**Hand-over after the visit: drive wheels for automated guided vehicles**

The customer supplies drive components to builders of small automated guided vehicles (AGVs). They want a left and right pair of fixed drive wheel units. Each has a driven wheel, motor, gearing and parking brake. The vehicle steers by wheel speed, so there is no steering axis or suspension. They expect 250 pairs a year.

**Duty, each unit**
- 150 mm wheel carrying 1,500 N; a pair carries a 300 kg vehicle.
- 11.5 N m at the wheel continuously, 28 N m peak, at 800 degrees a second (1.05 m/s).
- With power off, the pair holds the loaded vehicle on a 10 % ramp.
- 10,000 running hours before overhaul. The tyre may wear out sooner, and the wheel must come off without opening the gearing.
- Indoor factory floors, IP54.

**Fit**
- At most 150 mm wide over the cable fittings, leads excluded, and 420 mm long.
- At least 7 mm clear of the floor, with the mounting face below the top of the wheel.
- The chassis plate lies on top. It has four M8 screws on 58 x 38 mm, the 58 along travel and centred on the axle, and two 6 mm dowels 58 mm apart on the pattern's middle line.
- At most 20 kg a pair.
- Service vans carry one spare, which must fit either side. Leads leave toward the middle of the vehicle on both sides.

**Electrics**
The drivers stay in the vehicle. They suit 24 V, 200 W brushless motors and expect Hall signals, an incremental encoder with index and a winding temperature sensor. They also switch a 24 V brake.

**Price and making**
It is a middle-priced product: cost matters, but a unit that stops a vehicle costs the builder more. We are a precision machine shop. Our only gear-cutting machine is a hobber, and this volume won't pay for casting dies.

The designer's answer:

**What 300 kg asks of each wheel**

At a 75 mm radius, 11.5 N m gives 153 N of pull and 28 N m gives 373 N. The 10 % ramp pulls the vehicle back with 300 x 9.81 x 0.0995 = 293 N, or 11 N m a wheel. The brake must hold that. Climbing adds rolling resistance and so needs more than the continuous rating; long ramps are outside the duty.

A 200 W motor at 3,000 rpm gives 0.64 N m. The wheel turns at 133 rpm, so the reduction is about 22:1.

**Getting a long motor into 150 mm of width**

The simplest layout puts motor and wheel on one axis. But the motor with its brake and encoder is 159 mm long, and the wheel adds 45 mm. That makes 204 mm before any gearing.

I lay the motor along the direction of travel and turn the drive through a right angle. From the case's back face to the tyre's outer side is then 111 mm. The cable gland stands 20 mm behind that face, for 131 mm in all. The length is 371 mm.

**Two gear stages, because the torque has no slack**

A worm would turn the corner and reduce 22:1 in one step. The seal and bearings take 0.045 N m from the motor and the cross shafts take 0.3 N m at the wheel. The teeth must therefore pass (11.5 + 0.3) / (0.595 x 22.4) = 89 % of the torque. A worm of this ratio gives about 80 % at best. A single bevel pair with a 7-tooth pinion of module 1.7 would need a wheel of some 267 mm.

So a spiral bevel pair of 7 and 36 teeth comes first, where torque is low, and a helical pair of 14 and 61 teeth follows. Together they give 22.4:1. At 90 % for the teeth, 0.595 x 22.4 x 0.9 - 0.3 = 11.7 N m reaches the wheel, and 30 N m at the motor's 1.55 N m peak.

The helical teeth are module 1.25 at 15 degrees. At 28 N m they carry 28 / 0.0395 = 709 N. Over a 12 mm face with a form factor of 0.35 that is about 135 MPa, against some 300 MPa that case-hardened 16MnCr5 endures under reversing load. The flanks see about 910 MPa and endure some 1,300.

We can hob the helical gears but can't generate spiral bevels. Those are milled with a 1 mm ball, hardened, then lapped together and kept as a pair. The ball's reach limits the working depth to a tenth under full depth.

**Keeping the bevel pinion in place**

The peak tooth force on the pinion is 1.55 N m / 5.19 mm = 299 N. The spiral turns it into a thrust of about 230 N one way and 180 N the other. A separate pinion shaft would need its own bearings and a coupling. I press the pinion into the motor's C45 shaft instead and cross-pin it.

The shaft runs on two bearings 111 mm apart. A double-row 3203 in the motor flange's nose, 43 mm behind the mesh, takes thrust both ways. A 6001 floats at the rear on a wave washer. The intermediate shaft has two preloaded angular contact bearings, so the bevel wheel keeps its depth. From 20 to 60 °C, though, the case outgrows the shaft by 54 x 40 x 0.000012 = 0.026 mm and uses up the 0.02 mm of preload; thicker shims must set about 0.04 mm when cold. A shim under the motor flange sets the pinion's depth.

**Carrying the wheel beside the case**

The tyre's middle is 31 mm outside the main bearing, and the two axle bearings are 48.5 mm apart. The main one carries 1,500 x 79.5 / 48.5 = 2,460 N. A 6205 rated at 14 kN lasts (14 / 2.46)³ = 184 million turns, about 23,000 hours. A 6203 sits in the back wall. The main bearing sits in the case's cover, which passes its load on by friction: eight M5 screws at 6 kN each hold 8 x 6,000 x 0.15 = 7,200 N. The bearing lies off the screws' middle, so the worst one carries about 560 N of its 900 N.

The 42CrMo4 shaft sees about 30 MPa of bending in the main journal. It sees as much at the undercut beside the gear, where the keyway's end raises it further. A 1 m turn at full speed adds a side push of 150 x 1.05² / 1 = 165 N at the tread, or 12 N m and 8 MPa. Even with a notch factor of 5 for undercut and keyway, (30 + 8) x 5 = 190 MPa stays under the steel's endurance of about 350 MPa.

A key and nut would fix the wheel, but a key works loose when drive reverses at every stop. A keyless locking assembly rated at 270 N m grips without play, and eight screws on the outside release it. The hub is turned C45 steel with a cast polyurethane rubber tyre, 10 mm thick.

**One unit for both sides**

Mirrored cases would mean two spares. Instead the case has the same pads, threads and dowel holes above and below. Turned over about the motor's axis, a right unit becomes a left one, and its leads still face the middle. The pads lie 63 mm from the axle, 12 mm inside the tyre at top and bottom. At 66 mm, squash and wear of only 2 mm would bring the case within 7 mm of the floor, with most of the tyre's 10 mm unused.

If the plate bears only at the screws nearer the wheel, the other two share 1,500 x 42 / 38 = 1,660 N. A turn can add 165 x 138 / 38 = 600 N. That is little for two M8 screws of grade 8.8, tightened to about 16 kN each.

**Milled housings and an extruded shell**

Case and cover are milled from 6061-T6. At 500 units a year a casting would still need all its seats and faces machined. The motor shell is a sawn length of 6063-T6 extrusion, which gives the cooling grooves, screw holes and corner channels at once. Its flange and brake housing are turned and then milled, and its rear cover is milled.

Stator, rotor, brake, bearings, seals and locking assembly are bought. The stator is shrunk into the shell.

**Brake, sensors and leads**

A spring-applied 1 N m brake on the motor shaft holds 22 N m at the wheel, twice the ramp's need. On the wheel's own shaft it would have to be 22 times stronger.

Hall sensors read a magnet disc inside the motor. An encoder in the rear cover reads a magnet on the shaft's end.

Two leads leave the shell through a squeezed rubber grommet: one for phases and thermistor, one for the Hall signals. Ferrules behind a steel plate take a pull. The brake and encoder share a third lead through the gland. No lead crosses a moving joint.

**Assembly and service**

1. The two cross shafts are built up, meshed and lowered into the case together.
2. The cover goes on over two dowels, with an O-ring and eight screws.
3. The finished motor slides in with a twist as the spiral teeth engage. It comes out again to read the tooth marking, and the shim is changed until contact is right.
4. The case is half filled with fluid grease through the motor's bore, and the motor is refitted.
5. The wheel goes on last.

The motor's four screws are reached from the rear along the shell's corner channels. A replacement bevel pinion needs its own lapped wheel, so the two are changed together.

**Check against the brief**

- Wheel 150 mm: met.
- Width 131 of 150 mm, length 371 of 420 mm: met.
- Floor clearance 12 mm against 7: met until squash and wear of the tyre together take 5 mm. The service instructions must have the tyre renewed once a 7 mm gauge no longer passes under the case of the loaded vehicle, which counts the squash too. The squash under 1,500 N, and so the wear that remains, is still to be measured before release.
- Mounting face 12 mm below the wheel's top: met.
- Chassis pattern, one spare for both sides, leads inward: met.
- Mass: estimated at 18 kg a pair against 20; to be weighed.
- Wheel load 1,500 N: met by calculation in shaft, main bearing, cover screws and chassis screws; the tyre is to be tested.
- Torque: 11.7 and 30 N m calculated against 11.5 and 28. The continuous margin is 2 % and rests on the milled bevels' efficiency; to be tested, with the winding's temperature, as the closed motor must shed 24 x 11 - 200 = 64 W and the released brake's 9 W.
- Speed: 3,000 / 22.4 = 134 rpm, 1.05 m/s: met.
- Ramp holding, 22 N m against 11: met. The brake is for parking, not for repeated stops at speed.
- 10,000 hours: met by the main wheel bearing on paper. The lapped bevels have a contact ratio of only 1.0 across their teeth; the whole drive is to be tested.
- Wheel off without opening the gearing: met.
- IP54: to be tested. The gear room has no breather, and warming from 20 to 60 °C raises its pressure by about 0.14 bar against the lip seals. These take about 0.2 bar at 3,000 rpm; if the warm case exceeds that, it needs a breather. The motor shell's two end joints have no seal in the model yet and need sealant.
- 24 V, 200 W drivers and their signals: met.
- Price: not costed; to be worked out before release, milled bevels first.

design.py (build123d, millimetres) builds the pieces and their assembly, and ends with product, the parts list, where each made piece names the folder of its shop programs. Its other words: bodies: what moves as one, the first standing still; joins: how the copies of a body hold; joints: a tree, each at 0 in the pose drawn; couples: gears, screws, belts and cables; rolls: how it runs on the floor; cables: drawn only; order: each copy with the way it comes from, and how far; show: about six seconds of the product at work; stands: false if it is held, hung or bolted down; mounted: what a wall, door or bench holds; along: threaded on before the wire is fixed; part_of: the larger machine; carries: the load of its use; yearly: how many are made in a year; spec: the ratings, loads, sizes and flows of such a product; drives: what moves each axis; tools: tool points with their payload; tolerances: datums, sizes and fits that matter, by piece. Part 1 of 3:

FILE: design.py
"""AGV drive wheel units, a right and a left: 24 V 200 W brushless motor with brake, 22.4:1 spiral bevel and helical gearbox, 150 mm wheel."""
import math

from build123d import *


# The left unit is the right one turned over, so the two share every piece.
# Unit frame: origin where the axle meets the case's back face, X toward the motor, Y toward a pair of pads, Z toward the wheel.
# Motor frame: origin in the motor's mounting face, Z toward the rear cover, X toward the cable side.
UNIT_GAP = 105  # between the two back faces

# ---- Fits, threads, keys, bearings
SLIP, PILOT_PLAY, K5, U6 = 0.03, 0.02, 0.01, 0.09  # off or on the shaft's diameter: seats and spigots, the motor's pilot, under a bearing, the stator's shrink fit
PRESS = {10: 0.02, 15: 0.025, 20: 0.03}  # by diameter: at least twice the IT6 band
DOWEL_POSITION, SEAT_POSITION, CHASSIS_POSITION, LENGTH_BAND = 0.025, 0.03, 0.1, 0.1  # zones of holes and seats; plus or minus on the lengths that place the rotor
LEAD_IN = 0.5
RELIEF_W, RELIEF_DEPTH = 1.5, 0.25  # undercut at a ground shoulder
PITCH = {3: 0.5, 4: 0.7, 5: 0.8, 6: 1, 8: 1.25, 12: 1.5}
TAP_DRILL = {3: 2.5, 4: 3.3, 5: 4.2, 6: 5, 8: 6.8, 12: 10.5}
CLEARANCE = {3: 3.4, 4: 4.5, 5: 5.5, 6: 6.6}
CAP_HEAD = {3: (5.5, 2.5), 4: (7, 3), 5: (8.5, 4), 6: (10, 5)}  # ISO 4762: head, hexagon key
COUNTERBORE = {3: 6, 4: 7.6, 5: 10}
KEYWAY = {2: (1.2, 1), 5: (3, 2.3), 6: (3.5, 2.8)}  # DIN 6885 by width: depth in shaft, in hub
CIRCLIP = {8: (7.6, 0.9, 0.8, 3.2, 1.5, 1.8, 1.2), 17: (16.2, 1.1, 1, 3.8, 2.3, 3.3, 1.7)}  # DIN 471 by shaft: groove, its width, thickness, lug, back, gap, plier hole
B6001, B7001, B3203 = (12, 28, 8), (12, 28, 8), (17, 40, 17.5)  # bore, outside, width
B6203, B6205 = (17, 40, 12), (25, 52, 15)
OUTPUT_SEAL, INPUT_SEAL = (24, 40, 7), (16, 30, 7)  # DIN 3760; each track is smaller than the bearing that passes over it
# The shims lie behind sliding outer rings and under the motor, so that none needs a press to change; their thickness is picked to 0.025.
OUTPUT_SHIM, MID_SHIM, OUTPUT_SPACER = (42, 52, 0.5), (20, 28, 0.5), (17, 24, 1)  # DIN 988; the axle's 0.05 of end play is drawn as none
PINION_SHIM_T, PINION_SHIM_PLAY = 0.5, 0.5
LOCATING_SHIM = (17, 24, 0.5)  # DIN 988, picked to fill the room under the motor's front circlip, so that reversed thrust can't move the pinion
ORING_CORD, ORING_GROOVE_W, ORING_GROOVE_DEPTH = 1.5, 2, 1.15

# ---- Gears
PRESSURE_ANGLE = 20
MODULE, HELIX, PINION_TEETH, GEAR_TEETH, SHIFT, BACKLASH = 1.25, 15, 14, 61, 0.4, 0.06
MID_X = MODULE * (PINION_TEETH + GEAR_TEETH) / 2 / math.cos(math.radians(HELIX))  # axle to intermediate shaft
GEAR_Z, GEAR_W, PINION_W = 14, 12, 13
# Spiral bevels: contact ratio 1.0 across the teeth and 1.2 along them. After hardening a pair is lapped together on the bench, and stays a pair.
BEVEL_MODULE, BEVEL_PINION_TEETH, BEVEL_WHEEL_TEETH, BEVEL_FACE, SPIRAL = 1.7, 7, 36, 8, 35  # milled with a ball where a gear works generates them
BEVEL_CONE = BEVEL_MODULE / 2 * math.hypot(BEVEL_PINION_TEETH, BEVEL_WHEEL_TEETH)  # apex to the teeth's large end
BEVEL_DEPTH = (2.1, 2.3)  # working depth at the small and the large end: on average a tenth under full depth, as far as the ball reaches
BEVEL_BACKLASH, BEVEL_SHIFT, BEVEL_CROWN = 0.06, 0.4, 0.015  # off each gear's teeth; profile shift; off the wheel's flanks at their ends and tips
BEVEL_PINION = (BEVEL_PINION_TEETH, BEVEL_SHIFT, -1, 0, 0.7)  # teeth, profile shift, hand, crowning, largest radius in the root
BEVEL_WHEEL = (BEVEL_WHEEL_TEETH, -BEVEL_SHIFT, 1, BEVEL_CROWN, 0.5)

# ---- Gear case
PAD_Y, PAD_IN, PAD_OUT, CASE_CHAMFER = 63, 18, 47, 5  # the pads stay 12 inside the new tyre: 7 of floor clearance, 5 for its squash and wear
STEP_Y, STEP_R, SLOPE_X, BODY_END, FLANGE_X = 57, 4, 84, 96, 137
JOINT_Z, LIP_Z, LIP_Y, LIP_END = 53, 60, 52, 71
FRAME, CORNER_D = 78, 98  # motor square and its turned corners
MOTOR_Z = FRAME / 2
FLARE_Z = 60  # where the adapter's 45 degree flare starts
PAD_HOLE_X, PAD_HOLE_Z, PAD_HOLE_PITCH = 29, 27.5, 19  # chassis face: 4 x M8 on 58 x 38, 2 x 6 H7
PAD_THREAD, PAD_THREAD_DEPTH, PAD_DOWEL, PAD_DOWEL_DEPTH, PAD_SINK = 8, 16, 6, 10, 0.6
GEAR_ROOM_R, BEVEL_ROOM_R, FLOOR_Z = 41, 32, 13
ORING_OFFSET = 2.4  # room's wall to the middle of the groove
REAR_BEARING_Z, REAR_BOSS_D, REAR_RELIEF_D, SEAT_RELIEF = 3, 48, 32, 0.5
REAR_BOSS_Z = REAR_BEARING_Z + B6203[2]
MID_BEARING_Z, MID_SEAT_L = FLOOR_Z - B7001[2], B7001[2] + MID_SHIM[2]
COVER_SCREW, COVER_SCREW_L, COVER_THREAD_DEPTH = 5, 12, 11
COVER_SCREWS = [(x, side * y) for x, y in ((-39, 44), (39, 44), (69, 44), (87, 29)) for side in (1, -1)]
DOWEL_D, DOWEL_L, DOWEL_DEPTH, DOWELS = 5, 12, 7.5, [(-39, 30), (78.5, -37)]
THROAT = (30, 20)  # round the pinion's shaft, wide enough for the grease to reach the input seal
MOTOR_SCREW, MOTOR_SCREW_L, MOTOR_THREAD_DEPTH, MOTOR_PCD = 5, 20, 12.5, 88
LABEL, LABEL_Z = (48, 21, 0.2), 41.5

# ---- Case cover; its own z = 0 is the joint face
COVER_T, COVER_GAP, COVER_CORNER_R, COVER_CHAMFER, COVER_BORE_DEPTH = 8, 0.8, 4, 8, 5.2
COVER_SPIGOT, COVER_SPIGOT_PLAY, COVER_BOSS_D, COVER_BOSS_Z, COVER_BOSS_CHAMFER, COVER_LIP, COVER_HOLE_D = 3, 0.3, 62, 21.5, 1, 2, 28
FRONT_BEARING_Z = JOINT_Z - COVER_SPIGOT

# ---- Wheel; its own z = 0 is the inner side
TYRE_D, WHEEL_W, RIM_D, TYRE_LAND, TYRE_TAPER, TYRE_SHOULDER, TYRE_CROWN = 150, 45, 130, 4, 1, 3, 0.8
WHEEL_Z, WHEEL_TURN = 66, 4
RECESS_D, BOSS_D, WEB_Z, WEB_T, RECESS_R = 110, 65, 20, 10, 3
POCKET_D, POCKET_DEPTH = 52, 6
HUB_BACK, HUB_PILOT_L = 11.5, 6
LOCK_BORE, LOCK_D, LOCK_W, LOCK_PCD, LOCK_SCREWS, LOCK_SCREW, LOCK_SCREW_L = 20, 47, 20, 34, 8, 6, 18  # locking assembly 20 x 47
LOCK_Z = WHEEL_Z + HUB_BACK + HUB_PILOT_L

# ---- Cross shafts, in the unit frame's z
GEAR_HUB_Z, GEAR_HUB_L, GEAR_HUB_D, GEAR_BORE, GEAR_DISH_D = REAR_BOSS_Z + OUTPUT_SPACER[2], 16, 33, 20, 54
OUTPUT_END, OUTPUT_COLLAR_D, CENTRE_D = 106, 30, 4
OUTPUT_STEPS = [(B6203[0] + K5, GEAR_HUB_Z + 0.3), (GEAR_BORE + PRESS[GEAR_BORE], GEAR_HUB_Z + GEAR_HUB_L), (OUTPUT_COLLAR_D, FRONT_BEARING_Z),
                (B6205[0] + K5, FRONT_BEARING_Z + B6205[2]), (OUTPUT_SEAL[0], WHEEL_Z + HUB_BACK), (LOCK_BORE - SLIP, OUTPUT_END)]  # diameter, where it ends
OUTPUT_KEY = (6, 14, GEAR_HUB_Z + 8.2, GEAR_BORE)  # width, length, middle, shaft
BEVEL_BACK_Z, BEVEL_HUB_L, BEVEL_HUB_D, BEVEL_BORE, BEVEL_WEB = GEAR_Z + PINION_W, 16, 26, 15, 4
SPACER_Z, SPACER_D, SPACER_NOSE_D, SPACER_NOSE = BEVEL_BACK_Z + BEVEL_HUB_L, 22, 16.5, 2
MID_KEY = (5, 12, BEVEL_BACK_Z + 9, BEVEL_BORE)

# ---- Input, in the motor frame's z
# The pinion sits in the motor's shaft. That runs on two bearings only, 111 apart; the one in the flange's nose, 43 behind the mesh, locates it both ways.
APEX = MID_X - FLANGE_X
NOSE_Z, NOSE_D, PILOT_Z, PILOT_D, NOSE_ROOM = -38, 36, -32, 50, 1
LOCATING_Z, LOCATING_RELIEF, LOCATING_LAND_D = -28, 2, 35
SEAL_Z, RETAINER_Z = NOSE_Z + INPUT_SEAL[2], LOCATING_Z + B3203[2]
PILOT_ORING, PILOT_ORING_Z, PILOT_LEAD_IN = 47, -7, 1
RETAINER_D, RETAINER_T, RETAINER_GAP, RETAINER_PLAY, RETAINER_PCD = 57, 5, 0.5, 0.2, 48  # the gap leaves the screws' pull on the bearing
RETAINER_SCREW, RETAINER_SCREW_L, RETAINER_THREAD_DEPTH = 3, 12, 8
MOTOR_SHAFT_START, INPUT_BORE, INPUT_BORE_L = -51, 10, 17.5  # the bore is blind, so no grease gets past the seal
PINION_NECK_D, PINION_NECK_R, PINION_NECK_END, PINION_COLLAR_D, PINION_SHANK_L = 8.5, 1, 34, 14, 16.5  # from the apex
PINION_HEEL, PINION_SEAT = BEVEL_MODULE * BEVEL_WHEEL_TEETH / 2, MOTOR_SHAFT_START - APEX
PINION_STEPS = [(PINION_COLLAR_D, PINION_SEAT), (INPUT_BORE + PRESS[INPUT_BORE], PINION_SEAT + PINION_SHANK_L)]
PINION_LEAD = BEVEL_PINION[2] * round(math.pi * BEVEL_MODULE * BEVEL_PINION_TEETH * (1 - BEVEL_FACE / 2 / BEVEL_CONE) / math.tan(math.radians(SPIRAL)))
PIN_D, PIN_L, PIN_WALL, PIN_Z = 3, 14, 0.6, -44  # ISO 8752, on the gears' side of the seal

# ---- Motor
FLANGE_T, SHELL_L, PLATE_T, DRUM_L, CAP_L = 9, 90, 14, 26, 20
HOUSING_Z = FLANGE_T + SHELL_L
CAP_Z = HOUSING_Z + PLATE_T + DRUM_L
NOTCH, NOTCH_R, RIB_CHAMFER = 26.5, 4.5, 2  # corner channels for the mounting screws
GROOVES, GROOVE_DEPTH = [(-15, 2.2), (-10.4, 2.2), (-5.8, 2.2), (5.8, 2.2), (10.4, 2.2), (15, 2.2), (19.8, 2.6)], 2.5  # place, width
FLAT_BAND = 13  # half width of the cable side's smooth band
TIE_AT, TIE_SCREW, TIE_SCREW_L, TIE_BORE_DEPTH, TIE_THREAD_DEPTH = (-22, 33.5), 4, 100, 6, 8.2
STATOR_D, STATOR_BORE, STATOR_Z, STACK, END_TURNS, SLOTS, SHELL_BORE = 64, 35, 32, 30, 7, 12, 62
AIR_GAP, POLES, ROTOR_BORE, ROTOR_OVERHANG = 0.5, 10, 16, 2
FLANGE_SPIGOT, FLANGE_HOLE_D, FLANGE_BORE, SHAFT_HOLE_D = 5, 26, 41, 14
FLANGE_END = FLANGE_T + FLANGE_SPIGOT
HOUSING_SPIGOT, SHIELD_D, SHIELD_L, BRAKE_FLOOR = 4, 55, 11, 1
WAVE, WAVE_PRESS = (27.6, 23, 0.3, 1.4), 0.3  # outside, inside, strip, working height; how far it is drawn into its two seats
DRUM_D, DRUM_BORE, SCALLOP_R, SCALLOP_DEPTH = 75, 57, 9, 2.8
BRAKE_D, BRAKE_L, BRAKE_FLANGE, BRAKE_DISC, BRAKE_PLATE, BRAKE_GAP = 56, 32, 3, 5, 3, 0.2  # released
BRAKE_BORE, BRAKE_PCD, BRAKE_SCREW_L, BRAKE_SINK, BRAKE_THREAD_RELIEF = 8, 48, 35, 3.2, 4
BRAKE_HUB_D, BRAKE_HUB_SQUARE, BRAKE_HUB_L, BRAKE_HUB_PLAY = 18, 15, 10, 0.1  # the hub stays between a shoulder and a circlip, and the disc floats on its square
BRAKE_Z = HOUSING_Z + BRAKE_FLOOR
BRAKE_HUB_Z = BRAKE_Z + BRAKE_FLANGE - 1
BOARD_T, BOARD_SCREW_L, BOARD_THREAD_DEPTH, BOARD_HOLE = 1.6, 6, 5.2, 3.2
HALL_BOARD_BORE, HALL_SCREW_Y, HALL_R, HALL_SOCKET_R, DISC = 29, 23.4, 17, 23.6, (14, 38, 4)
SHIELD_Z = HOUSING_Z - SHIELD_L
DISC_Z = SHIELD_Z - 8.5
ENCODER_D, ENCODER_FLAT, ENCODER_SCREW_Y, LEDGE_Z, LUG_R = 48, 16, 19.5, 9, 4.5
ENCODER_SOCKET_AT, BRAKE_SOCKET_AT, SOCKET_H = (12.6, -1.25), (11.5, -14.2), 4.3  # JST GH, latching
MAGNET, HOLDER_D, HOLDER_L, BOND = (6, 2.5), 7.8, 5, 0.05  # the brake's hub passes over the holder
SENSOR_H, SENSOR_GAP = 1.75, 1.25  # the MT6701 reads across 0.5 to 2
HOLDER_Z, STEM_D, STEM_L, STEM_HOLE_L = CAP_Z + LEDGE_Z - BOARD_T - SENSOR_H - SENSOR_GAP - HOLDER_L, 3, 7, 8  # its stem is bonded in the shaft's end
MOTOR_STEPS = [(INPUT_SEAL[0], SEAL_Z - LEAD_IN), (B3203[0] + K5, RETAINER_Z), (22, STATOR_Z - ROTOR_OVERHANG), (ROTOR_BORE - SLIP, DISC_Z),
               (DISC[0] - SLIP, SHIELD_Z), (B6001[0] + K5, BRAKE_HUB_Z), (BRAKE_BORE - SLIP, HOLDER_Z)]
BRAKE_KEY = (2, 8, BRAKE_HUB_Z + BRAKE_HUB_L / 2, BRAKE_BORE)
CIRCLIP_GROOVES = {B3203[0]: LOCATING_Z - LOCATING_SHIM[2] - CIRCLIP[B3203[0]][2], BRAKE_BORE: BRAKE_HUB_Z + BRAKE_HUB_L}  # by shaft diameter: where it begins
COIL_END, COIL_R = STATOR_Z + STACK + END_TURNS, 25
PHASE_AT, PHASE_SOCKET, PHASE_WALL, PHASE_NOSE, PHASE_PLUG_H = 75, (7, 16, 6), 1, 4, 5  # on the rear end turns, clear of the magnet disc
THERMISTOR_AT, THERMISTOR = 30, (2.4, 6)  # bonded into a coil
CAP_RIM_L, CAP_END_D, CAP_END_CHAMFER, CAP_PCD, CAP_NOTCH_Z, CAP_NOTCH_R = 10, 69, 1.5, 63, 11, 3.3
CAP_RIM_CHAMFER, CAP_RIM_RUN_OUT = 2, 32  # the rim's bevel ends this many degrees to either side of the gland
CAP_SCREW_L, CAP_THREAD_DEPTH = 16, 6
CAP_SPIGOT, CAP_BORE, CAP_WALL, CAP_ORING, ORING_RAMP = 5, 51, 3, 54, 1.4
GLAND_X, GLAND_Z, GLAND_BOSS_W = 38, 10, 26
GLAND_THREAD, GLAND_THREAD_L, GLAND_AF, GLAND_H = 12, 7, 17, 21  # M12 x 1.5
OUTLET_Z, OUTLET_L, OUTLET_W, OUTLET_T, OUTLET_R = 80, 32, 26, 6, 3  # own origin: the middle of the shell's window
OUTLET_FRONT, HUMP_X, HUMP, HUMP_H, HUMP_CHAMFER = 12, 12.5, (14, 9, 2), 10, 1
OUTLET_SCREW_AT, OUTLET_SCREW_L, OUTLET_THREAD_DEPTH = (10.5, 8), 10, 5
# A stuffing box, half in the shell and half in the cap, closes the rubber on both leads; a ferrule on each jacket, behind a steel plate, takes a pull.
WINDOW_D, BOX_D, BOX_STRETCH, BOX_DEPTH, GROMMET_PLATE_T, GROMMET_PLATE_PLAY = 17, 20, 2.5, 3, 1, 0.3  # the box is oval, which lines up the holes
GROMMET, GROMMET_SQUEEZE, GROMMET_GRIP, LEAD_PLAY = (18.8, 5), 0.6, 0.4, 0.5  # width and thickness; the holes are that much under and over the leads
GROMMET_Z = GROMMET_PLATE_T - BOX_DEPTH
GROMMET_BED = GROMMET_Z + GROMMET[1] - GROMMET_SQUEEZE
FERRULE_WALL, FERRULE_L, FERRULE_BITE = 1, 3, 0.2
POWER_LEAD, HALL_LEAD, GLAND_LEAD = (7, 3), (4, -4.8), 5.5  # diameter, place across the outlet
POWER_PLUG, HALL_PLUG, GLAND_PLUG = (3, 2, 5.7, 28), (3, 2, 4.2, 20), (4, 2, 4.2, 20)  # columns, rows, pitch, length


def polar(r, angle):
    return r * math.cos(math.radians(angle)), r * math.sin(math.radians(angle))


def circle_of(diameter, count, start):
    return [polar(diameter / 2, start + k * 360 / count) for k in range(count)]


MOTOR_SCREWS = circle_of(MOTOR_PCD, 4, 45)
RETAINER_SCREWS = circle_of(RETAINER_PCD, 4, 45)
CAP_SCREWS = circle_of(CAP_PCD, 4, 45)
BRAKE_SCREWS = circle_of(BRAKE_PCD, 3, 60)
HALL_SCREWS = circle_of(2 * HALL_SCREW_Y, 2, 90)
ENCODER_SCREWS = circle_of(2 * ENCODER_SCREW_Y, 2, 90)
TIE_SCREWS = circle_of(2 * math.hypot(*TIE_AT), 4, math.degrees(math.atan2(TIE_AT[1], TIE_AT[0])))
OUTLET_SCREWS = [(OUTLET_SCREW_AT[0], side * OUTLET_SCREW_AT[1]) for side in (1, -1)]
OUTLET_HOLES = [(d, (0, -at)) for d, at in (POWER_LEAD, HALL_LEAD)]
PAD_SCREWS = [(side * PAD_HOLE_X, PAD_HOLE_Z + way * PAD_HOLE_PITCH) for side in (1, -1) for way in (1, -1)]
PAD_DOWELS = [(side * PAD_HOLE_X, PAD_HOLE_Z) for side in (1, -1)]
UP = (Align.CENTER, Align.CENTER, Align.MIN)
DOWN = (Align.CENTER, Align.CENTER, Align.MAX)
MOTOR_FACE = Plane((FLANGE_X, 0, MOTOR_Z), x_dir=(0, 0, -1), z_dir=(1, 0, 0))  # in the unit frame
OUTLET_FACE = Plane((FRAME / 2, 0, OUTLET_Z), x_dir=(0, 0, 1), z_dir=(1, 0, 0))  # in the motor frame


# ---- Shared sketches and features
def eased(before, corner, after):
    """The points that stand for a corner: itself, the two ends of its chamfer, or three points on its rounding."""
    at, size = Vector(corner[:2]), corner[2] if len(corner) == 3 else 0
    if not size:
        return [at]
    back, on = ((Vector(c[:2]) - at).normalized() for c in (before, after))
    if size > 0:
        return [at + back * size, at + on * size]
    half = math.radians(back.get_angle(on)) / 2
    reach = -size / math.tan(half)
    return [at + back * reach, at + (back + on).normalized() * (size - size / math.sin(half)), at + on * reach]


def outline(corners, plane=Plane.XY):
    """A closed outline. A corner is (u, v), or (u, v, size): chamfered, or rounded if the size is negative."""
    runs = [eased(corners[k - 1], corner, corners[(k + 1) % len(corners)]) for k, corner in enumerate(corners)]
    with BuildSketch(plane) as sketch:
        with BuildLine():
            for run, following in zip(runs, runs[1:] + runs[:1]):
                if len(run) == 3:
                    ThreePointArc(*run)
                elif len(run) == 2:
                    Line(*run)
                Line(run[-1], following[0])
        make_face()
    return sketch.sketch


def section(corners):
    """Half section (radius, z) of a turned piece."""
    return outline(corners, Plane.XZ)


def stepped(start, steps, undercut=()):
    """Outer corners of a stepped shaft, chamfered at each step; a low step is all chamfer. The steps numbered in undercut have a relief at their shoulder."""
    corners = [(steps[0][0] / 2, start, LEAD_IN)]
    for k, ((d, z), (next_d, _)) in enumerate(zip(steps, steps[1:])):
        small, large, away = min(d, next_d) / 2, max(d, next_d) / 2, RELIEF_W * (-1 if d < next_d else 1)
        root = [(small, z + away), (small - RELIEF_DEPTH, z + away), (small - RELIEF_DEPTH, z)] if k + (d > next_d) in undercut else [(small, z)]
        shoulder = [*root, (large, z, 0.3) if large - small > 0.6 else (large, z - math.copysign(LEAD_IN, away))]
        corners += shoulder if d < next_d else shoulder[::-1]
    return [*corners, (steps[-1][0] / 2, steps[-1][1], LEAD_IN)]


def drill_depth(d, depth):
    return depth + 3 * PITCH[d]


def tapped_hole(d, depth):
    """Blind thread with its tap drill, going down from z = 0."""
    with BuildPart() as hole:
        Cylinder(d / 2, depth, align=DOWN)
        Cylinder(TAP_DRILL[d] / 2, drill_depth(d, depth), align=DOWN)
    return hole.part


def keyseat_plane(key):
    """The floor of a shaft's keyway, which faces +X."""
    width, _, middle, shaft = key
    return Plane((shaft / 2 - KEYWAY[width][0], 0, middle), x_dir=(0, 0, 1), z_dir=(1, 0, 0))


def keyseat(key):
    with BuildPart() as seat:
        with BuildSketch(keyseat_plane(key)):
            SlotOverall(key[1], key[0])
        extrude(amount=key[0])
    return seat.part


def keyway_reach(key):
    return key[3] / 2 + KEYWAY[key[0]][1]


def hub_keyway(key):
    with BuildSketch() as way:
        Rectangle(keyway_reach(key), key[0], align=(Align.MIN, Align.CENTER))
    return way.sketch


def flange_outline():
    with BuildSketch() as flange:
        Rectangle(FRAME, FRAME)
        Circle(CORNER_D / 2, mode=Mode.INTERSECT)
    return flange.sketch


def quarter_turns(corners, turns):
    for _ in range(turns):
        corners = [(-c[1], c[0], *c[2:]) for c in corners]
    return corners


def motor_corners(grooved):
    """The motor's square with its four corner channels; side 3 is the cable side."""
    half, corners = FRAME / 2, []
    for side in range(4):
        edge = [(NOTCH, NOTCH, -NOTCH_R), (NOTCH, half, RIB_CHAMFER)]
        for at, width in GROOVES[::-1] if grooved else []:
            if side < 3 or abs(at) > FLAT_BAND:
                a, b, floor = at + width / 2, at - width / 2, half - GROOVE_DEPTH
                edge += [(a, half), (a, floor, -0.6), (b, floor, -0.6), (b, half)]
        corners += quarter_turns([*edge, (-NOTCH, half, RIB_CHAMFER)], side)
    return corners


def gear_room(grow=0.0):
    """Outline of the room for the two large gears."""
    lean = math.degrees(math.acos((GEAR_ROOM_R - BEVEL_ROOM_R) / MID_X))
    big, small = GEAR_ROOM_R + grow, BEVEL_ROOM_R + grow
    (ax, ay), (bx, by) = polar(big, lean), polar(small, lean)
    with BuildSketch() as room:
        with BuildLine():
            ThreePointArc((ax, ay), (-big, 0), (ax, -ay))
            Line((ax, -ay), (MID_X + bx, -by))
            ThreePointArc((MID_X + bx, -by), (MID_X + small, 0), (MID_X + bx, by))
            Line((MID_X + bx, by), (ax, ay))
        make_face()
    return room.sketch


# ---- Helical teeth
def pitch_radius(teeth):
    return MODULE * teeth / 2 / math.cos(math.radians(HELIX))


def tip_radius(teeth, shift):
    return pitch_radius(teeth) + MODULE * (1 + shift)


def helix_lead(teeth):
    return 2 * math.pi * pitch_radius(teeth) / math.tan(math.radians(HELIX))


def helical_teeth(teeth, shift, hand, width):
    """Toothed cylinder from z = GEAR_Z, where a tooth points along +X."""
    r, slope = pitch_radius(teeth), math.tan(math.radians(PRESSURE_ANGLE))
    transverse = math.atan(slope / math.cos(math.radians(HELIX)))
    base, root, tip = r * math.cos(transverse), r - MODULE * (1.25 - shift), tip_radius(teeth, shift)
    involute = lambda a: math.tan(a) - a
    half = lambda at: math.degrees((math.pi / 2 + 2 * shift * slope) / teeth - BACKLASH / 2 / r + involute(transverse) - involute(math.acos(min(base / at, 1))))
    low = max(base, root)
    radii = [low + (tip - low) * k / 4 for k in range(5)]
    radii = [root, *radii] if root < base else radii
    with BuildSketch(Plane.XY.offset(GEAR_Z)) as wheel:
        with BuildLine():
            for k in range(teeth):
                a = k * 360 / teeth
                Spline(*[polar(at, a - half(at)) for at in radii])
                ThreePointArc(polar(tip, a - half(tip)), polar(tip, a), polar(tip, a + half(tip)))
                Spline(*[polar(at, a + half(at)) for at in radii[::-1]])
                Line(polar(root, a + half(root)), polar(root, a + 360 / teeth - half(root)))
        make_face()
    return Solid.extrude_linear_with_rotation(wheel.sketch.face(), (0, 0, GEAR_Z), (0, 0, width), hand * 360 * width / helix_lead(teeth))


# ---- Bevel teeth: the apex is the origin, and the pitch cone opens toward +Z
def pitch_cone(gear):
    return math.asin(BEVEL_MODULE * gear[0] / 2 / BEVEL_CONE)


def working_depth(distance):
    return BEVEL_DEPTH[1] + (BEVEL_DEPTH[1] - BEVEL_DEPTH[0]) * (distance - BEVEL_CONE) / BEVEL_FACE


def addendum(gear, distance):
    return (1 + gear[1]) / 2 * working_depth(distance)


def tip_corner(gear, distance):
    """(radius, z) of the teeth's tips, at a distance along the pitch cone."""
    cone, lift = pitch_cone(gear), addendum(gear, distance)
    return distance * math.sin(cone) + lift * math.cos(cone), distance * math.cos(cone) - lift * math.sin(cone)


def bevel_profile(gear, distance, steps=6):
    """Half a tooth gap from the bottom up, as (angle from the axis, angle about it): the root, rounded across the spiral, and the flank, a spherical involute."""
    teeth, shift, _, crown, root_r = gear
    cone, squeeze, top = pitch_cone(gear), math.cos(math.radians(SPIRAL)), addendum(gear, distance)
    slope = math.tan(math.radians(PRESSURE_ANGLE))
    base = math.asin(math.sin(cone) * math.cos(math.atan(slope / squeeze)))
    tooth = (math.pi / 2 + 2 * shift * slope - BEVEL_BACKLASH / BEVEL_MODULE) / teeth
    tilt = lambda height: cone + math.atan(height / distance)
    radius = lambda height: distance * math.sin(tilt(height))

    def unrolled(angle):
        arc = math.acos(min(math.cos(angle) / math.cos(base), 1))
        return arc / math.sin(base) - math.atan(math.tan(arc) / math.sin(base))

    half = lambda height: math.pi / teeth - tooth - unrolled(cone) + unrolled(tilt(height)) + crown * (max(height, 0) / top) ** 2 / radius(height)
    low = max(top - working_depth(distance), distance * math.tan(base - cone))  # the flank runs as deep as the mate reaches
    flank = [(height, half(height)) for height in (low + (top + 0.15 - low) * (k / steps) ** 1.5 for k in range(steps + 1))]
    width, above = (half(height) * radius(height) * squeeze for height in (low, low + 0.02))
    lean = math.atan2(above - width, 0.02)
    root_r = min(root_r, width / math.cos(lean))
    floor = width - root_r * math.cos(lean)
    runs = [(floor + root_r * (math.pi / 2 - lean)) * k / 4 for k in range(4)]
    rounded = [(low + root_r * (math.sin(lean) - math.cos(a)), min(run, floor) + root_r * math.sin(a)) for run in runs for a in [max(run - floor, 0) / root_r]]
    root = [(height, across / squeeze / radius(height)) for height, across in rounded] + flank[:1]
    return [[(tilt(height), turn) for height, turn in part] for part in (root, flank)]


def spiral_turn(gear, distance):
    """How far the teeth have wound about the axis since the middle of the face, at a constant spiral angle."""
    return gear[2] * math.tan(math.radians(SPIRAL)) / math.sin(pitch_cone(gear)) * math.log(distance / (BEVEL_CONE - BEVEL_FACE / 2))


def bevel_point(gear, distance, tilt, half, side):
    """A point of the profile on one side of the gap toward +X, at a distance from the apex."""
    ease = gear[3] * (1 + 2 * (distance - BEVEL_CONE) / BEVEL_FACE) ** 2 / distance if half else 0
    turn = spiral_turn(gear, distance) + side * (half + ease)
    return Vector(math.sin(tilt) * math.cos(turn), math.sin(tilt) * math.sin(turn), math.cos(tilt)) * distance


def bevel_gap(gear, sections=7, run_out=1.2):
    """One tooth gap, toward +X, running out past both ends of the teeth."""
    with BuildPart() as gap:
        for k in range(sections):
            distance = BEVEL_CONE - BEVEL_FACE - run_out + (BEVEL_FACE + 2 * run_out) * k / (sections - 1)
            (root, flank), centre = bevel_profile(gear, distance), bevel_point(gear, distance, pitch_cone(gear), 0, 1)
            plane = Plane(centre, x_dir=centre.cross(Vector(0, 0, 1)), z_dir=centre)

            def flat(tilt, half, side):
                point = centre
                for _ in range(6):  # along the spiral until it meets the plane
                    point = bevel_point(gear, point.length, tilt, half, side)
                    point *= distance**2 / point.dot(centre)
                return tuple(plane.to_local_coords(point))[:2]

            right, left = ([flat(*point, side) for point in flank] for side in (1, -1))
            with BuildSketch(plane):
                with BuildLine():
                    Spline(*right)
                    Polyline(right[-1], (0, right[-1][1] + 1.5), left[-1])
                    Spline(*left[::-1])
                    Spline(*[flat(*point, -1) for point in root[:0:-1]], *[flat(*point, 1) for point in root])
                make_face()
        loft()
    return gap.part


# ---- Gearbox
def case_corners():
    upper = [(BODY_END, STEP_Y - (BODY_END - SLOPE_X)), (SLOPE_X, STEP_Y), (PAD_OUT, STEP_Y, -STEP_R), (PAD_OUT, PAD_Y), (PAD_IN, PAD_Y),
             (PAD_IN, STEP_Y, -STEP_R), (-PAD_IN, STEP_Y, -STEP_R), (-PAD_IN, PAD_Y), (-PAD_OUT, PAD_Y, CASE_CHAMFER)]
    return upper + [(c[0], -c[1], *c[2:]) for c in upper[::-1]]


CASE_END = FLANGE_X - PINION_SHIM_T
CASE_FACE = MOTOR_FACE.offset(-PINION_SHIM_T)
INPUT_BORES = [(PILOT_D, PILOT_Z + PINION_SHIM_T - NOSE_ROOM), (NOSE_D + NOSE_ROOM, NOSE_Z + PINION_SHIM_T - NOSE_ROOM)]  # diameter, floor under the case's face
THROAT_FLOOR = MID_X + BEVEL_ROOM_R - 4 - CASE_END


def throat():
    with BuildSketch() as way:
        SlotOverall(*THROAT, rotation=90)
    return way.sketch


def sunk(d, z, size=LEAD_IN):
    """Lead-in cone for the mouth of a bore at height z."""
    with BuildPart() as cone:
        with Locations((0, 0, z)):
            Cone(d / 2 - size, d / 2 + size, 2 * size, align=DOWN)
    return cone.part


def make_gear_case():
    with BuildPart() as case:
        extrude(outline(case_corners()), LIP_Z, dir=(0, 0, 1))
        with BuildSketch(Plane.XY.offset(JOINT_Z)):  # the cover's bed, between two lips
            Rectangle(2 * FLANGE_X, 2 * LIP_Y)
            with Locations((LIP_END, 0)):
                Rectangle(FLANGE_X, 2 * PAD_Y, align=(Align.MIN, Align.CENTER))
        extrude(amount=LIP_Z - JOINT_Z, mode=Mode.SUBTRACT)
        with BuildSketch(CASE_FACE):  # motor adapter
            add(flange_outline())
        extrude(amount=BODY_END - CASE_END)
        extrude(outline([(BODY_END, FLARE_Z), (BODY_END + FRAME - FLARE_Z, FRAME), (BODY_END, FRAME)], Plane.XZ), FRAME, both=True, mode=Mode.SUBTRACT)
        with BuildSketch(Plane.XY.offset(FLOOR_Z)):  # gear room
            add(gear_room())
        extrude(amount=JOINT_Z - FLOOR_Z, mode=Mode.SUBTRACT)
        with Locations((0, 0, FLOOR_Z)):
            Cylinder(REAR_BOSS_D / 2, REAR_BOSS_Z - FLOOR_Z, align=UP)
        with BuildSketch(Plane.XY.offset(JOINT_Z)):  # O-ring groove
            add(gear_room(ORING_OFFSET + ORING_GROOVE_W / 2))
            add(gear_room(ORING_OFFSET - ORING_GROOVE_W / 2), mode=Mode.SUBTRACT)
        extrude(amount=-ORING_GROOVE_DEPTH, mode=Mode.SUBTRACT)
        with Locations((0, 0, REAR_BOSS_Z)):  # bearing seats
            Cylinder(B6203[1] / 2, B6203[2], align=DOWN, mode=Mode.SUBTRACT)
            Cylinder(REAR_RELIEF_D / 2, B6203[2] + SEAT_RELIEF, align=DOWN, mode=Mode.SUBTRACT)
            add(sunk(B6203[1], 0), mode=Mode.SUBTRACT)
        with Locations((MID_X, 0, FLOOR_Z)):
            Cylinder(B7001[1] / 2, MID_SEAT_L, align=DOWN, mode=Mode.SUBTRACT)
            add(sunk(B7001[1], 0), mode=Mode.SUBTRACT)
        with BuildSketch(CASE_FACE):
            add(throat())
        extrude(amount=THROAT_FLOOR, mode=Mode.SUBTRACT)
        with Locations(CASE_FACE):  # bores for the motor's nose
            for d, floor in INPUT_BORES:
                Cylinder(d / 2, -floor, align=DOWN, mode=Mode.SUBTRACT)
            add(sunk(PILOT_D, 0, PILOT_LEAD_IN), mode=Mode.SUBTRACT)
            with Locations(*MOTOR_SCREWS):
                add(tapped_hole(MOTOR_SCREW, MOTOR_THREAD_DEPTH), mode=Mode.SUBTRACT)
        with Locations(*[(x, y, JOINT_Z) for x, y in COVER_SCREWS]):
            add(tapped_hole(COVER_SCREW, COVER_THREAD_DEPTH), mode=Mode.SUBTRACT)
        with Locations(*[(x, y, JOINT_Z) for x, y in DOWELS]):
            Cylinder(DOWEL_D / 2, DOWEL_DEPTH, align=DOWN, mode=Mode.SUBTRACT)
        for side in (1, -1):  # chassis faces
            with Locations(*[Plane((x, side * PAD_Y, z), z_dir=(0, side, 0)) for x, z in PAD_SCREWS]):
                add(tapped_hole(PAD_THREAD, PAD_THREAD_DEPTH), mode=Mode.SUBTRACT)
                add(sunk(PAD_THREAD, 0, PAD_SINK), mode=Mode.SUBTRACT)
            with Locations(*[Plane((x, side * PAD_Y, z), z_dir=(0, side, 0)) for x, z in PAD_DOWELS]):
                Cylinder(PAD_DOWEL / 2, PAD_DOWEL_DEPTH, align=DOWN, mode=Mode.SUBTRACT)
                add(sunk(PAD_DOWEL, 0, PAD_SINK), mode=Mode.SUBTRACT)
    return case.part


def cover_outline():
    end, y = BODY_END - COVER_GAP, LIP_Y - COVER_GAP
    upper = [(end, y - COVER_CHAMFER, -COVER_CORNER_R), (end - COVER_CHAMFER, y, -COVER_CORNER_R), (-PAD_OUT, y, -COVER_CORNER_R)]
    return outline(upper + [(u, -v, r) for u, v, r in upper[::-1]])


COVER_BORES = [(B6205[1], B6205[2] + OUTPUT_SHIM[2] - COVER_SPIGOT), (OUTPUT_SEAL[1], COVER_BOSS_Z - COVER_LIP), (COVER_HOLE_D, COVER_BOSS_Z)]  # diameter, floor
COVER_DOWEL_D, COVER_DOWEL_DEPTH = 5.02, DOWEL_L - DOWEL_DEPTH + 0.5  # the m6 dowels stay in the case and slip into the cover


def make_case_cover():
    with BuildPart() as cover:
        extrude(cover_outline(), COVER_T, dir=(0, 0, 1))
        extrude(gear_room(-COVER_SPIGOT_PLAY), COVER_SPIGOT, dir=(0, 0, -1))
        Cylinder(COVER_BOSS_D / 2, COVER_BOSS_Z, align=UP)
        chamfer(cover.edges().group_by(Axis.Z)[-1], COVER_BOSS_CHAMFER)
        chamfer(cover.edges().group_by(Axis.Z)[0], LEAD_IN)
        with Locations(Rot(180, 0, 0)):  # seats, bored from the inside
            mouth = -COVER_SPIGOT
            for d, floor in COVER_BORES:
                with Locations((0, 0, COVER_SPIGOT)):
                    Cylinder(d / 2, floor + COVER_SPIGOT, align=DOWN, mode=Mode.SUBTRACT)
                add(sunk(d, -mouth), mode=Mode.SUBTRACT)
                mouth = floor
            with Locations((MID_X, 0, COVER_SPIGOT)):
                Cylinder(B7001[1] / 2, MID_SEAT_L, align=DOWN, mode=Mode.SUBTRACT)
                add(sunk(B7001[1], 0), mode=Mode.SUBTRACT)
        with Locations(*DOWELS):
            Cylinder(COVER_DOWEL_D / 2, COVER_DOWEL_DEPTH, align=UP, mode=Mode.SUBTRACT)
        with Locations(*[(x, y, COVER_T) for x, y in COVER_SCREWS]):
            CounterBoreHole(CLEARANCE[COVER_SCREW] / 2, COUNTERBORE[COVER_SCREW] / 2, COVER_BORE_DEPTH, COVER_T)
    return cover.part


OUTPUT_START = REAR_BEARING_Z + 0.3


def output_shaft_corners():
    return [(0, OUTPUT_START), *stepped(OUTPUT_START, OUTPUT_STEPS, undercut=(1, 3, 5)), (0, OUTPUT_END)]


def make_output_shaft():
    with BuildPart() as shaft:
        revolve(section(output_shaft_corners()), Axis.Z)
        with Locations((0, 0, OUTPUT_END), Location((0, 0, OUTPUT_START), (180, 0, 0))):  # 60 degree centres
            Cone(0, CENTRE_D / 2, CENTRE_D / 2 * math.sqrt(3), align=DOWN, mode=Mode.SUBTRACT)
        add(keyseat(OUTPUT_KEY), mode=Mode.SUBTRACT)
    return shaft.part


def output_gear_corners(rim):
    bore, end = GEAR_BORE / 2, GEAR_HUB_Z + GEAR_HUB_L
    return [(bore, GEAR_HUB_Z, 0.3), (GEAR_DISH_D / 2, GEAR_HUB_Z, -1), (GEAR_DISH_D / 2, GEAR_Z), (rim, GEAR_Z), (rim, GEAR_Z + GEAR_W),
            (GEAR_HUB_D / 2, GEAR_Z + GEAR_W, -1), (GEAR_HUB_D / 2, end, LEAD_IN), (bore, end, LEAD_IN)]


def make_output_gear():
    with BuildPart() as gear:
        add(helical_teeth(GEAR_TEETH, -SHIFT, -1, GEAR_W))
        Hole(GEAR_DISH_D / 2 + 1)
        revolve(section(output_gear_corners(GEAR_DISH_D / 2 + 2)), Axis.Z)
        extrude(hub_keyway(OUTPUT_KEY), JOINT_Z, mode=Mode.SUBTRACT)
    return gear.part


MID_START, MID_END = MID_BEARING_Z + 0.3, FRONT_BEARING_Z + B7001[2] - 0.3
MID_STEPS = [(B7001[0] + K5, FLOOR_Z), (15.5, GEAR_Z), (2 * tip_radius(PINION_TEETH, SHIFT), BEVEL_BACK_Z), (BEVEL_BORE + PRESS[BEVEL_BORE], SPACER_Z - 0.3), (B7001[0] + K5, MID_END)]


def mid_pinion_corners():
    return [(0, MID_START), *stepped(MID_START, MID_STEPS, undercut=(0, 3, 4)), (0, MID_END)]


def make_intermediate_pinion():
    with BuildPart() as shaft:
        revolve(section(mid_pinion_corners()), Axis.Z)
        with Locations((0, 0, GEAR_Z)):  # the blank gives way to its teeth
            Cylinder(MID_STEPS[2][0], PINION_W, align=UP, mode=Mode.SUBTRACT)
        add(helical_teeth(PINION_TEETH, SHIFT, 1, PINION_W))
        add(keyseat(MID_KEY), mode=Mode.SUBTRACT)
    return shaft.part


def bevel_wheel_corners():
    back, bore, hub, inner = MOTOR_Z - BEVEL_BACK_Z, BEVEL_BORE / 2, BEVEL_HUB_D / 2, BEVEL_CONE - BEVEL_FACE
    tip, toe = (tip_corner(BEVEL_WHEEL, distance) for distance in (BEVEL_CONE, inner))
    web = back - BEVEL_WEB
    return [(bore, back - BEVEL_HUB_L, 0.3), (hub, back - BEVEL_HUB_L, LEAD_IN), (hub, web, -1), (toe[0], web, -1), toe, tip, (tip[0], back, LEAD_IN), (bore, back, LEAD_IN)]


def make_bevel_wheel():
    with BuildPart() as wheel:
        revolve(section(bevel_wheel_corners()), Axis.Z)
        with PolarLocations(0, BEVEL_WHEEL_TEETH, 180 / BEVEL_WHEEL_TEETH):
            add(bevel_gap(BEVEL_WHEEL), mode=Mode.SUBTRACT)
        extrude(hub_keyway(MID_KEY), BEVEL_HUB_L, both=True, mode=Mode.SUBTRACT)
    return wheel.part


def spacer_corners():
    bore, end = B7001[0] / 2 + 0.05, FRONT_BEARING_Z - SPACER_Z
    return [(bore, 0, 0.3), (SPACER_D / 2, 0, 0.3), (SPACER_D / 2, end - SPACER_NOSE, 0.3), (SPACER_NOSE_D / 2, end - SPACER_NOSE, -0.5), (SPACER_NOSE_D / 2, end, 0.3), (bore, end, 0.3)]


def make_bevel_spacer():
    with BuildPart() as spacer:
        revolve(section(spacer_corners()), Axis.Z)
    return spacer.part


def bevel_pinion_corners():
    toe, tip = (tip_corner(BEVEL_PINION, distance) for distance in (BEVEL_CONE - BEVEL_FACE, BEVEL_CONE))
    heel, neck, collar = PINION_HEEL, PINION_NECK_D / 2, PINION_COLLAR_D / 2
    return [(0, toe[1]), toe, tip, (tip[0], heel), (neck, heel, -PINION_NECK_R), (neck, PINION_NECK_END, -PINION_NECK_R), (collar, PINION_NECK_END),
            *stepped(PINION_NECK_END, PINION_STEPS, undercut=(1,))[1:], (0, PINION_STEPS[-1][1])]


def pin_hole(z):
    with BuildPart() as hole, Locations(Plane((0, 0, z), z_dir=(1, 0, 0))):
        Cylinder(PIN_D / 2, 2 * PIN_L)
    return hole.part


def make_bevel_pinion():
    with BuildPart() as pinion:
        revolve(section(bevel_pinion_corners()), Axis.Z)
        with PolarLocations(0, BEVEL_PINION_TEETH):
            add(bevel_gap(BEVEL_PINION), mode=Mode.SUBTRACT)
        add(pin_hole(PIN_Z - APEX), mode=Mode.SUBTRACT)
    return pinion.part


def pinion_shim_outline():
    with BuildSketch() as flat:
        add(flange_outline())
        Circle((PILOT_D + PINION_SHIM_PLAY) / 2, mode=Mode.SUBTRACT)
        with Locations(*MOTOR_SCREWS):
            Circle(CLEARANCE[MOTOR_SCREW] / 2, mode=Mode.SUBTRACT)
    return flat.sketch


def make_pinion_shim():  # sets the pinion's depth in the mesh
    with BuildPart() as shim:
        extrude(pinion_shim_outline(), PINION_SHIM_T)
    return shim.part


RETAINER_NECK = FLANGE_END + RETAINER_GAP - RETAINER_Z
RETAINER_L = RETAINER_NECK + RETAINER_T


def retainer_corners():
    bore, neck, rim = LOCATING_LAND_D / 2, (B3203[1] - RETAINER_PLAY) / 2, RETAINER_D / 2
    return [(bore, 0, 0.3), (neck, 0, 0.3), (neck, RETAINER_NECK, -0.5), (rim, RETAINER_NECK, 0.3), (rim, RETAINER_L, LEAD_IN), (bore, RETAINER_L, LEAD_IN)]


def make_input_retainer():  # clamps the outer ring of the motor's front bearing
    with BuildPart() as retainer:
        revolve(section(retainer_corners()), Axis.Z)
        with Locations(*RETAINER_SCREWS):
            Hole(CLEARANCE[RETAINER_SCREW] / 2)
    return retainer.part


# ---- Wheel
def hub_corners():
    """The turned blank; the two ring recesses are sunk into it."""
    rim, recess, pilot, seat, pocket = RIM_D / 2, RECESS_D / 2, LOCK_BORE / 2, LOCK_D / 2, POCKET_D / 2
    return [(pilot, HUB_BACK, LEAD_IN), (recess, HUB_BACK), (recess, 0, LEAD_IN), (rim, 0), (rim, WHEEL_W), (pocket, WHEEL_W, LEAD_IN), (pocket, WHEEL_W - POCKET_DEPTH),
            (seat, WHEEL_W - POCKET_DEPTH, LEAD_IN), (seat, HUB_BACK + HUB_PILOT_L), (pilot, HUB_BACK + HUB_PILOT_L, LEAD_IN)]


def make_wheel_hub():
    boss, recess = BOSS_D / 2, RECESS_D / 2
    with BuildPart() as hub:
        revolve(section(hub_corners()), Axis.Z)
        for floor, mouth in ((WEB_Z, HUB_BACK), (WEB_Z + WEB_T, WHEEL_W)):
            revolve(section([(boss, floor, -RECESS_R), (recess, floor, -RECESS_R), (recess, mouth), (boss, mouth)]), Axis.Z, mode=Mode.SUBTRACT)
        face_edges = hub.edges().filter_by(GeomType.CIRCLE).group_by(Axis.Z)[-1]
        chamfer([e for e in face_edges if boss - 0.1 < e.radius < recess + 0.1], LEAD_IN)
    return hub.part


def tyre_section(stock=0.0):
    rim, land, tread = RIM_D / 2, RIM_D / 2 + TYRE_LAND, TYRE_D / 2 + stock
    with BuildSketch(Plane.XZ) as half:
        with BuildLine():
            crown = ThreePointArc((tread - TYRE_CROWN, TYRE_TAPER), (tread, WHEEL_W / 2), (tread - TYRE_CROWN, WHEEL_W - TYRE_TAPER))
            Polyline(crown @ 0, (land, 0), (rim, 0), (rim, WHEEL_W), (land, WHEEL_W), crown @ 1)
        make_face()
        fillet([v for v in half.vertices() if v.X > rim], TYRE_SHOULDER)
    return half.sketch


def make_tyre():
    with BuildPart() as tyre:
        revolve(tyre_section(), Axis.Z)
    return tyre.part


# ---- Motor
PILOT_GROOVE = (PILOT_D - 2 * ORING_GROOVE_DEPTH, PILOT_ORING_Z - ORING_GROOVE_W / 2, PILOT_ORING_Z + ORING_GROOVE_W / 2)  # floor, flanks


def flange_corners():
    """The nose holds the input seal and, behind it, the locating bearing."""
    nose, pilot, spigot, seal, hole = NOSE_D / 2, (PILOT_D - PILOT_PLAY) / 2, (STATOR_D - SLIP) / 2, INPUT_SEAL[1] / 2, FLANGE_HOLE_D / 2
    bore, seat, land, floor = FLANGE_BORE / 2, B3203[1] / 2, LOCATING_LAND_D / 2, LOCATING_Z - LOCATING_RELIEF
    return [(seal, NOSE_Z, LEAD_IN), (nose, NOSE_Z, LEAD_IN), (nose, PILOT_Z), (pilot, PILOT_Z, PILOT_LEAD_IN), (pilot, 0), (CORNER_D / 2, 0), (CORNER_D / 2, FLANGE_T), (spigot, FLANGE_T),
            (spigot, FLANGE_END, LEAD_IN), (bore, FLANGE_END, LEAD_IN), (bore, RETAINER_Z + 4), (seat, RETAINER_Z + 3), (seat, LOCATING_Z), (land, LOCATING_Z), (land, floor), (hole, floor),
            (hole, SEAL_Z), (seal, SEAL_Z)]


def groove(floor, start, end):
    """The room of a groove round the Z axis."""
    with BuildPart() as room, Locations((0, 0, start)):
        add(make_ring(floor, floor + 6, end - start))
    return room.part


def make_motor_flange():
    with BuildPart() as flange:
        revolve(section(flange_corners()), Axis.Z)
        add(groove(*PILOT_GROOVE), mode=Mode.SUBTRACT)
        with Locations(*[(x, y, FLANGE_END) for x, y in RETAINER_SCREWS]):
            add(tapped_hole(RETAINER_SCREW, RETAINER_THREAD_DEPTH), mode=Mode.SUBTRACT)
        extrude(flange_outline(), FRAME, both=True, mode=Mode.INTERSECT)
        with Locations(*MOTOR_SCREWS):
            Hole(CLEARANCE[MOTOR_SCREW] / 2)
        with Locations(*[Location((x, y, 0), (180, 0, 0)) for x, y in TIE_SCREWS]):
            CounterBoreHole(CLEARANCE[TIE_SCREW] / 2, COUNTERBORE[TIE_SCREW] / 2, TIE_BORE_DEPTH, FLANGE_T)
    return flange.part


def shell_profile():
    """The extruded section."""
    with BuildSketch() as profile:
        add(outline(motor_corners(grooved=True)))
        Circle(SHELL_BORE / 2, mode=Mode.SUBTRACT)
        with Locations(*TIE_SCREWS):
            Circle(CLEARANCE[TIE_SCREW] / 2, mode=Mode.SUBTRACT)
    return profile.sketch


def box_outline(width=BOX_D):
    with BuildSketch() as oval:
        SlotCenterToCenter(BOX_STRETCH, width, rotation=90)
    return oval.sketch


SHELL_REGISTER, SHELL_SHOULDER = FLANGE_SPIGOT + 1, STATOR_Z - FLANGE_T
SHELL_FACE = OUTLET_FACE.shift_origin((FRAME / 2, 0, OUTLET_Z - FLANGE_T))


def make_motor_shell():
    with BuildPart() as shell:
        extrude(shell_profile(), SHELL_L, dir=(0, 0, 1))
        Cylinder(STATOR_D / 2, SHELL_REGISTER, align=UP, mode=Mode.SUBTRACT)
        with Locations((0, 0, SHELL_SHOULDER)):
            Cylinder(STATOR_D / 2, SHELL_L, align=UP, mode=Mode.SUBTRACT)
        with Locations((0, 0, SHELL_L), Rot(180, 0, 0)):
            add(sunk(STATOR_D, 0), mode=Mode.SUBTRACT)
        with Locations(SHELL_FACE):  # the window passes the leads' plugs and a finger
            Cylinder(WINDOW_D / 2, FRAME / 4, align=DOWN, mode=Mode.SUBTRACT)
        extrude(SHELL_FACE * box_outline(), -BOX_DEPTH, mode=Mode.SUBTRACT)
        with Locations(SHELL_FACE), Locations(*OUTLET_SCREWS):
            add(tapped_hole(3, OUTLET_THREAD_DEPTH), mode=Mode.SUBTRACT)
    return shell.part


HOUSING_BLANK_D = 94
WAVE_FLOOR = B6001[2] + WAVE[3] - SHIELD_L


def housing_corners():
    seat, shield, spigot, blank, drum, end = B6001[1] / 2, SHIELD_D / 2, (STATOR_D - SLIP) / 2, HOUSING_BLANK_D / 2, DRUM_D / 2, PLATE_T + DRUM_L
    return [(seat, -SHIELD_L, LEAD_IN), (shield, -SHIELD_L, LEAD_IN), (shield, -HOUSING_SPIGOT), (spigot, -HOUSING_SPIGOT, LEAD_IN), (spigot, 0), (blank, 0), (blank, PLATE_T),
            (drum, PLATE_T), (drum, end, 0.3), (DRUM_BORE / 2 + LEAD_IN, end), (DRUM_BORE / 2, end - ORING_RAMP),
            (DRUM_BORE / 2, BRAKE_FLOOR), (SHAFT_HOLE_D / 2, BRAKE_FLOOR), (SHAFT_HOLE_D / 2, WAVE_FLOOR), (seat, WAVE_FLOOR)]

SCALLOPS = circle_of(DRUM_D + 2 * (SCALLOP_R - SCALLOP_DEPTH), 4, 45)


def make_brake_housing():
    with BuildPart() as housing:
        revolve(section(housing_corners()), Axis.Z)
        with BuildSketch():  # the plate follows the shell's outline
            Circle(HOUSING_BLANK_D)
            add(outline(motor_corners(grooved=False)), mode=Mode.SUBTRACT)
        extrude(amount=PLATE_T, mode=Mode.SUBTRACT)
        with Locations(*[(x, y, PLATE_T) for x, y in SCALLOPS]):
            Cylinder(SCALLOP_R, DRUM_L, align=UP, mode=Mode.SUBTRACT)
        with Locations(*[(x, y, PLATE_T + DRUM_L) for x, y in CAP_SCREWS]):
            add(tapped_hole(3, CAP_THREAD_DEPTH), mode=Mode.SUBTRACT)
        with Locations(*[Location((x, y, -SHIELD_L), (180, 0, 0)) for x, y in BRAKE_SCREWS]):  # M3, tapped through from the front
            CounterBoreHole(3 / 2, CLEARANCE[3] / 2, BRAKE_THREAD_RELIEF, SHIELD_L + BRAKE_FLOOR)
        with Locations(*[Location((x, y, -SHIELD_L), (180, 0, 0)) for x, y in HALL_SCREWS]):
            add(tapped_hole(3, BOARD_THREAD_DEPTH), mode=Mode.SUBTRACT)
        with Locations(*[Location((x, y, 0), (180, 0, 0)) for x, y in TIE_SCREWS]):
            add(tapped_hole(TIE_SCREW, TIE_THREAD_DEPTH), mode=Mode.SUBTRACT)
    return housing.part


CAP_GROOVE = (-(CAP_SPIGOT + ORING_GROOVE_W) / 2, -(CAP_SPIGOT - ORING_GROOVE_W) / 2)
CAP_SPIGOT_D, CAP_GROOVE_D = DRUM_BORE - 2 * SLIP, DRUM_BORE - 2 * ORING_GROOVE_DEPTH


def cap_outline(diameter):
    """A round of the rear cover, with the gland's boss."""
    with BuildSketch() as round_:
        Circle(diameter / 2)
        Rectangle(GLAND_X, GLAND_BOSS_W, align=(Align.MIN, Align.CENTER))
        fillet([v for v in round_.vertices() if abs(v.Y) > 1 and v.X < GLAND_X - 0.1], 3.2)
    return round_.sketch


def cap_pocket():
    """The room behind the encoder board, between its two lugs."""
    with BuildSketch() as pocket:
        Circle(CAP_BORE / 2)
        with Locations(*circle_of(CAP_BORE, 2, 90)):
            SlotCenterToCenter(CAP_BORE - 2 * ENCODER_SCREW_Y, 2 * LUG_R, rotation=90, mode=Mode.SUBTRACT)
        fillet([v for v in pocket.vertices() if math.hypot(v.X, v.Y) > CAP_BORE / 2 - 0.1 and abs(v.Y) > 1], 3.5)
    return pocket.sketch


def cap_notches():
    with BuildSketch() as notches:
        with PolarLocations(CAP_PCD / 2 + CAP_NOTCH_R, 4, 45):
            SlotCenterToCenter(2 * CAP_NOTCH_R, 2 * CAP_NOTCH_R)
    return notches.sketch


def cap_rim_bevel():
    """What the bevel takes off the rim; it runs out in a cone at each end."""
    r, size = DRUM_D / 2 + LEAD_IN, CAP_RIM_CHAMFER + LEAD_IN
    with BuildPart() as bevel:
        revolve(section([(r, CAP_RIM_L - size), (r + size, CAP_RIM_L), (r - size, CAP_RIM_L)]).rotate(Axis.Z, CAP_RIM_RUN_OUT), Axis.Z, 360 - 2 * CAP_RIM_RUN_OUT)
        with Locations(*[(*polar(r, side * CAP_RIM_RUN_OUT), CAP_RIM_L) for side in (1, -1)]):
            Cone(0, size, size, align=DOWN)
    return bevel.part


def make_rear_cover():
    spigot, floor = CAP_SPIGOT_D / 2, CAP_GROOVE_D / 2
    with BuildPart() as cap:
        extrude(cap_outline(CAP_END_D), CAP_L)
        chamfer(cap.edges().group_by(Axis.Z)[-1], CAP_END_CHAMFER)
        extrude(cap_outline(DRUM_D), CAP_RIM_L)
        add(cap_rim_bevel(), mode=Mode.SUBTRACT)
        revolve(section([(0, -CAP_SPIGOT), (spigot, -CAP_SPIGOT, 0.3), (spigot, CAP_GROOVE[0]), (floor, CAP_GROOVE[0]), (floor, CAP_GROOVE[1]), (spigot, CAP_GROOVE[1]), (spigot, 0), (0, 0)]), Axis.Z)
        with Locations((0, 0, LEDGE_Z)):
            Cylinder(CAP_BORE / 2, LEDGE_Z + CAP_SPIGOT, align=DOWN, mode=Mode.SUBTRACT)
        extrude(cap_pocket(), CAP_L - CAP_WALL, mode=Mode.SUBTRACT)
        with BuildSketch(Plane.XY.offset(CAP_NOTCH_Z)):
            add(cap_notches())
        extrude(amount=CAP_L, mode=Mode.SUBTRACT)
        with Locations(*CAP_SCREWS):
            Hole(CLEARANCE[3] / 2)
        with Locations(*[Location((x, y, LEDGE_Z), (180, 0, 0)) for x, y in ENCODER_SCREWS]):
            add(tapped_hole(3, BOARD_THREAD_DEPTH), mode=Mode.SUBTRACT)
        with Locations(Plane((GLAND_X, 0, GLAND_Z), z_dir=(1, 0, 0))):  # M12 x 1.5 for the gland
            Cylinder(GLAND_THREAD / 2, GLAND_X / 2, align=DOWN, mode=Mode.SUBTRACT)
    return cap.part


SHAFT_GROOVES = [(CIRCLIP[d][0], z, z + CIRCLIP[d][1]) for d, z in CIRCLIP_GROOVES.items()]  # floor, flanks
INPUT_DRILL, INPUT_DRILL_L = 9.7, INPUT_BORE_L + 1.5


def motor_shaft_corners():
    floor = MOTOR_SHAFT_START + INPUT_BORE_L
    return [(0, floor), (INPUT_BORE / 2, floor), (INPUT_BORE / 2, MOTOR_SHAFT_START, LEAD_IN), *stepped(MOTOR_SHAFT_START, MOTOR_STEPS, undercut=(1, 3, 5)), (0, HOLDER_Z)]


def make_motor_shaft():
    with BuildPart() as shaft:
        revolve(section(motor_shaft_corners()), Axis.Z)
        with Locations((0, 0, MOTOR_SHAFT_START)):
            Cylinder(INPUT_DRILL / 2, INPUT_DRILL_L, align=UP, mode=Mode.SUBTRACT)
        with Locations((0, 0, HOLDER_Z)):
            Cone(0, CENTRE_D / 2, CENTRE_D / 2 * math.sqrt(3), align=DOWN, mode=Mode.SUBTRACT)  # 60 degree centre
            Cylinder(STEM_D / 2, STEM_HOLE_L, align=DOWN, mode=Mode.SUBTRACT)
        for size in SHAFT_GROOVES:
            add(groove(*size), mode=Mode.SUBTRACT)
        add(pin_hole(PIN_Z), mode=Mode.SUBTRACT)
        add(keyseat(BRAKE_KEY), mode=Mode.SUBTRACT)
    return shaft.part


def holder_corners():
    stem, head, pocket, floor = (STEM_D - BOND) / 2, HOLDER_D / 2, MAGNET[0] / 2 + BOND, HOLDER_L - MAGNET[1]
    return [(0, -STEM_L), (stem, -STEM_L, 0.3), (stem, 0), (head, 0, 0.3), (head, HOLDER_L, 0.3), (pocket, HOLDER_L), (pocket, floor), (0, floor)]


def make_magnet_holder():
    with BuildPart() as holder:
        revolve(section(holder_corners()), Axis.Z)
    return holder.part


def outlet_plate():
    with BuildSketch() as plate, Locations((OUTLET_L / 2 - OUTLET_FRONT, 0)):
        RectangleRounded(OUTLET_L, OUTLET_W, OUTLET_R)
    return plate.sketch


def outlet_hump():
    with BuildSketch() as hump, Locations((HUMP_X, 0)):
        RectangleRounded(*HUMP)
    return hump.sketch
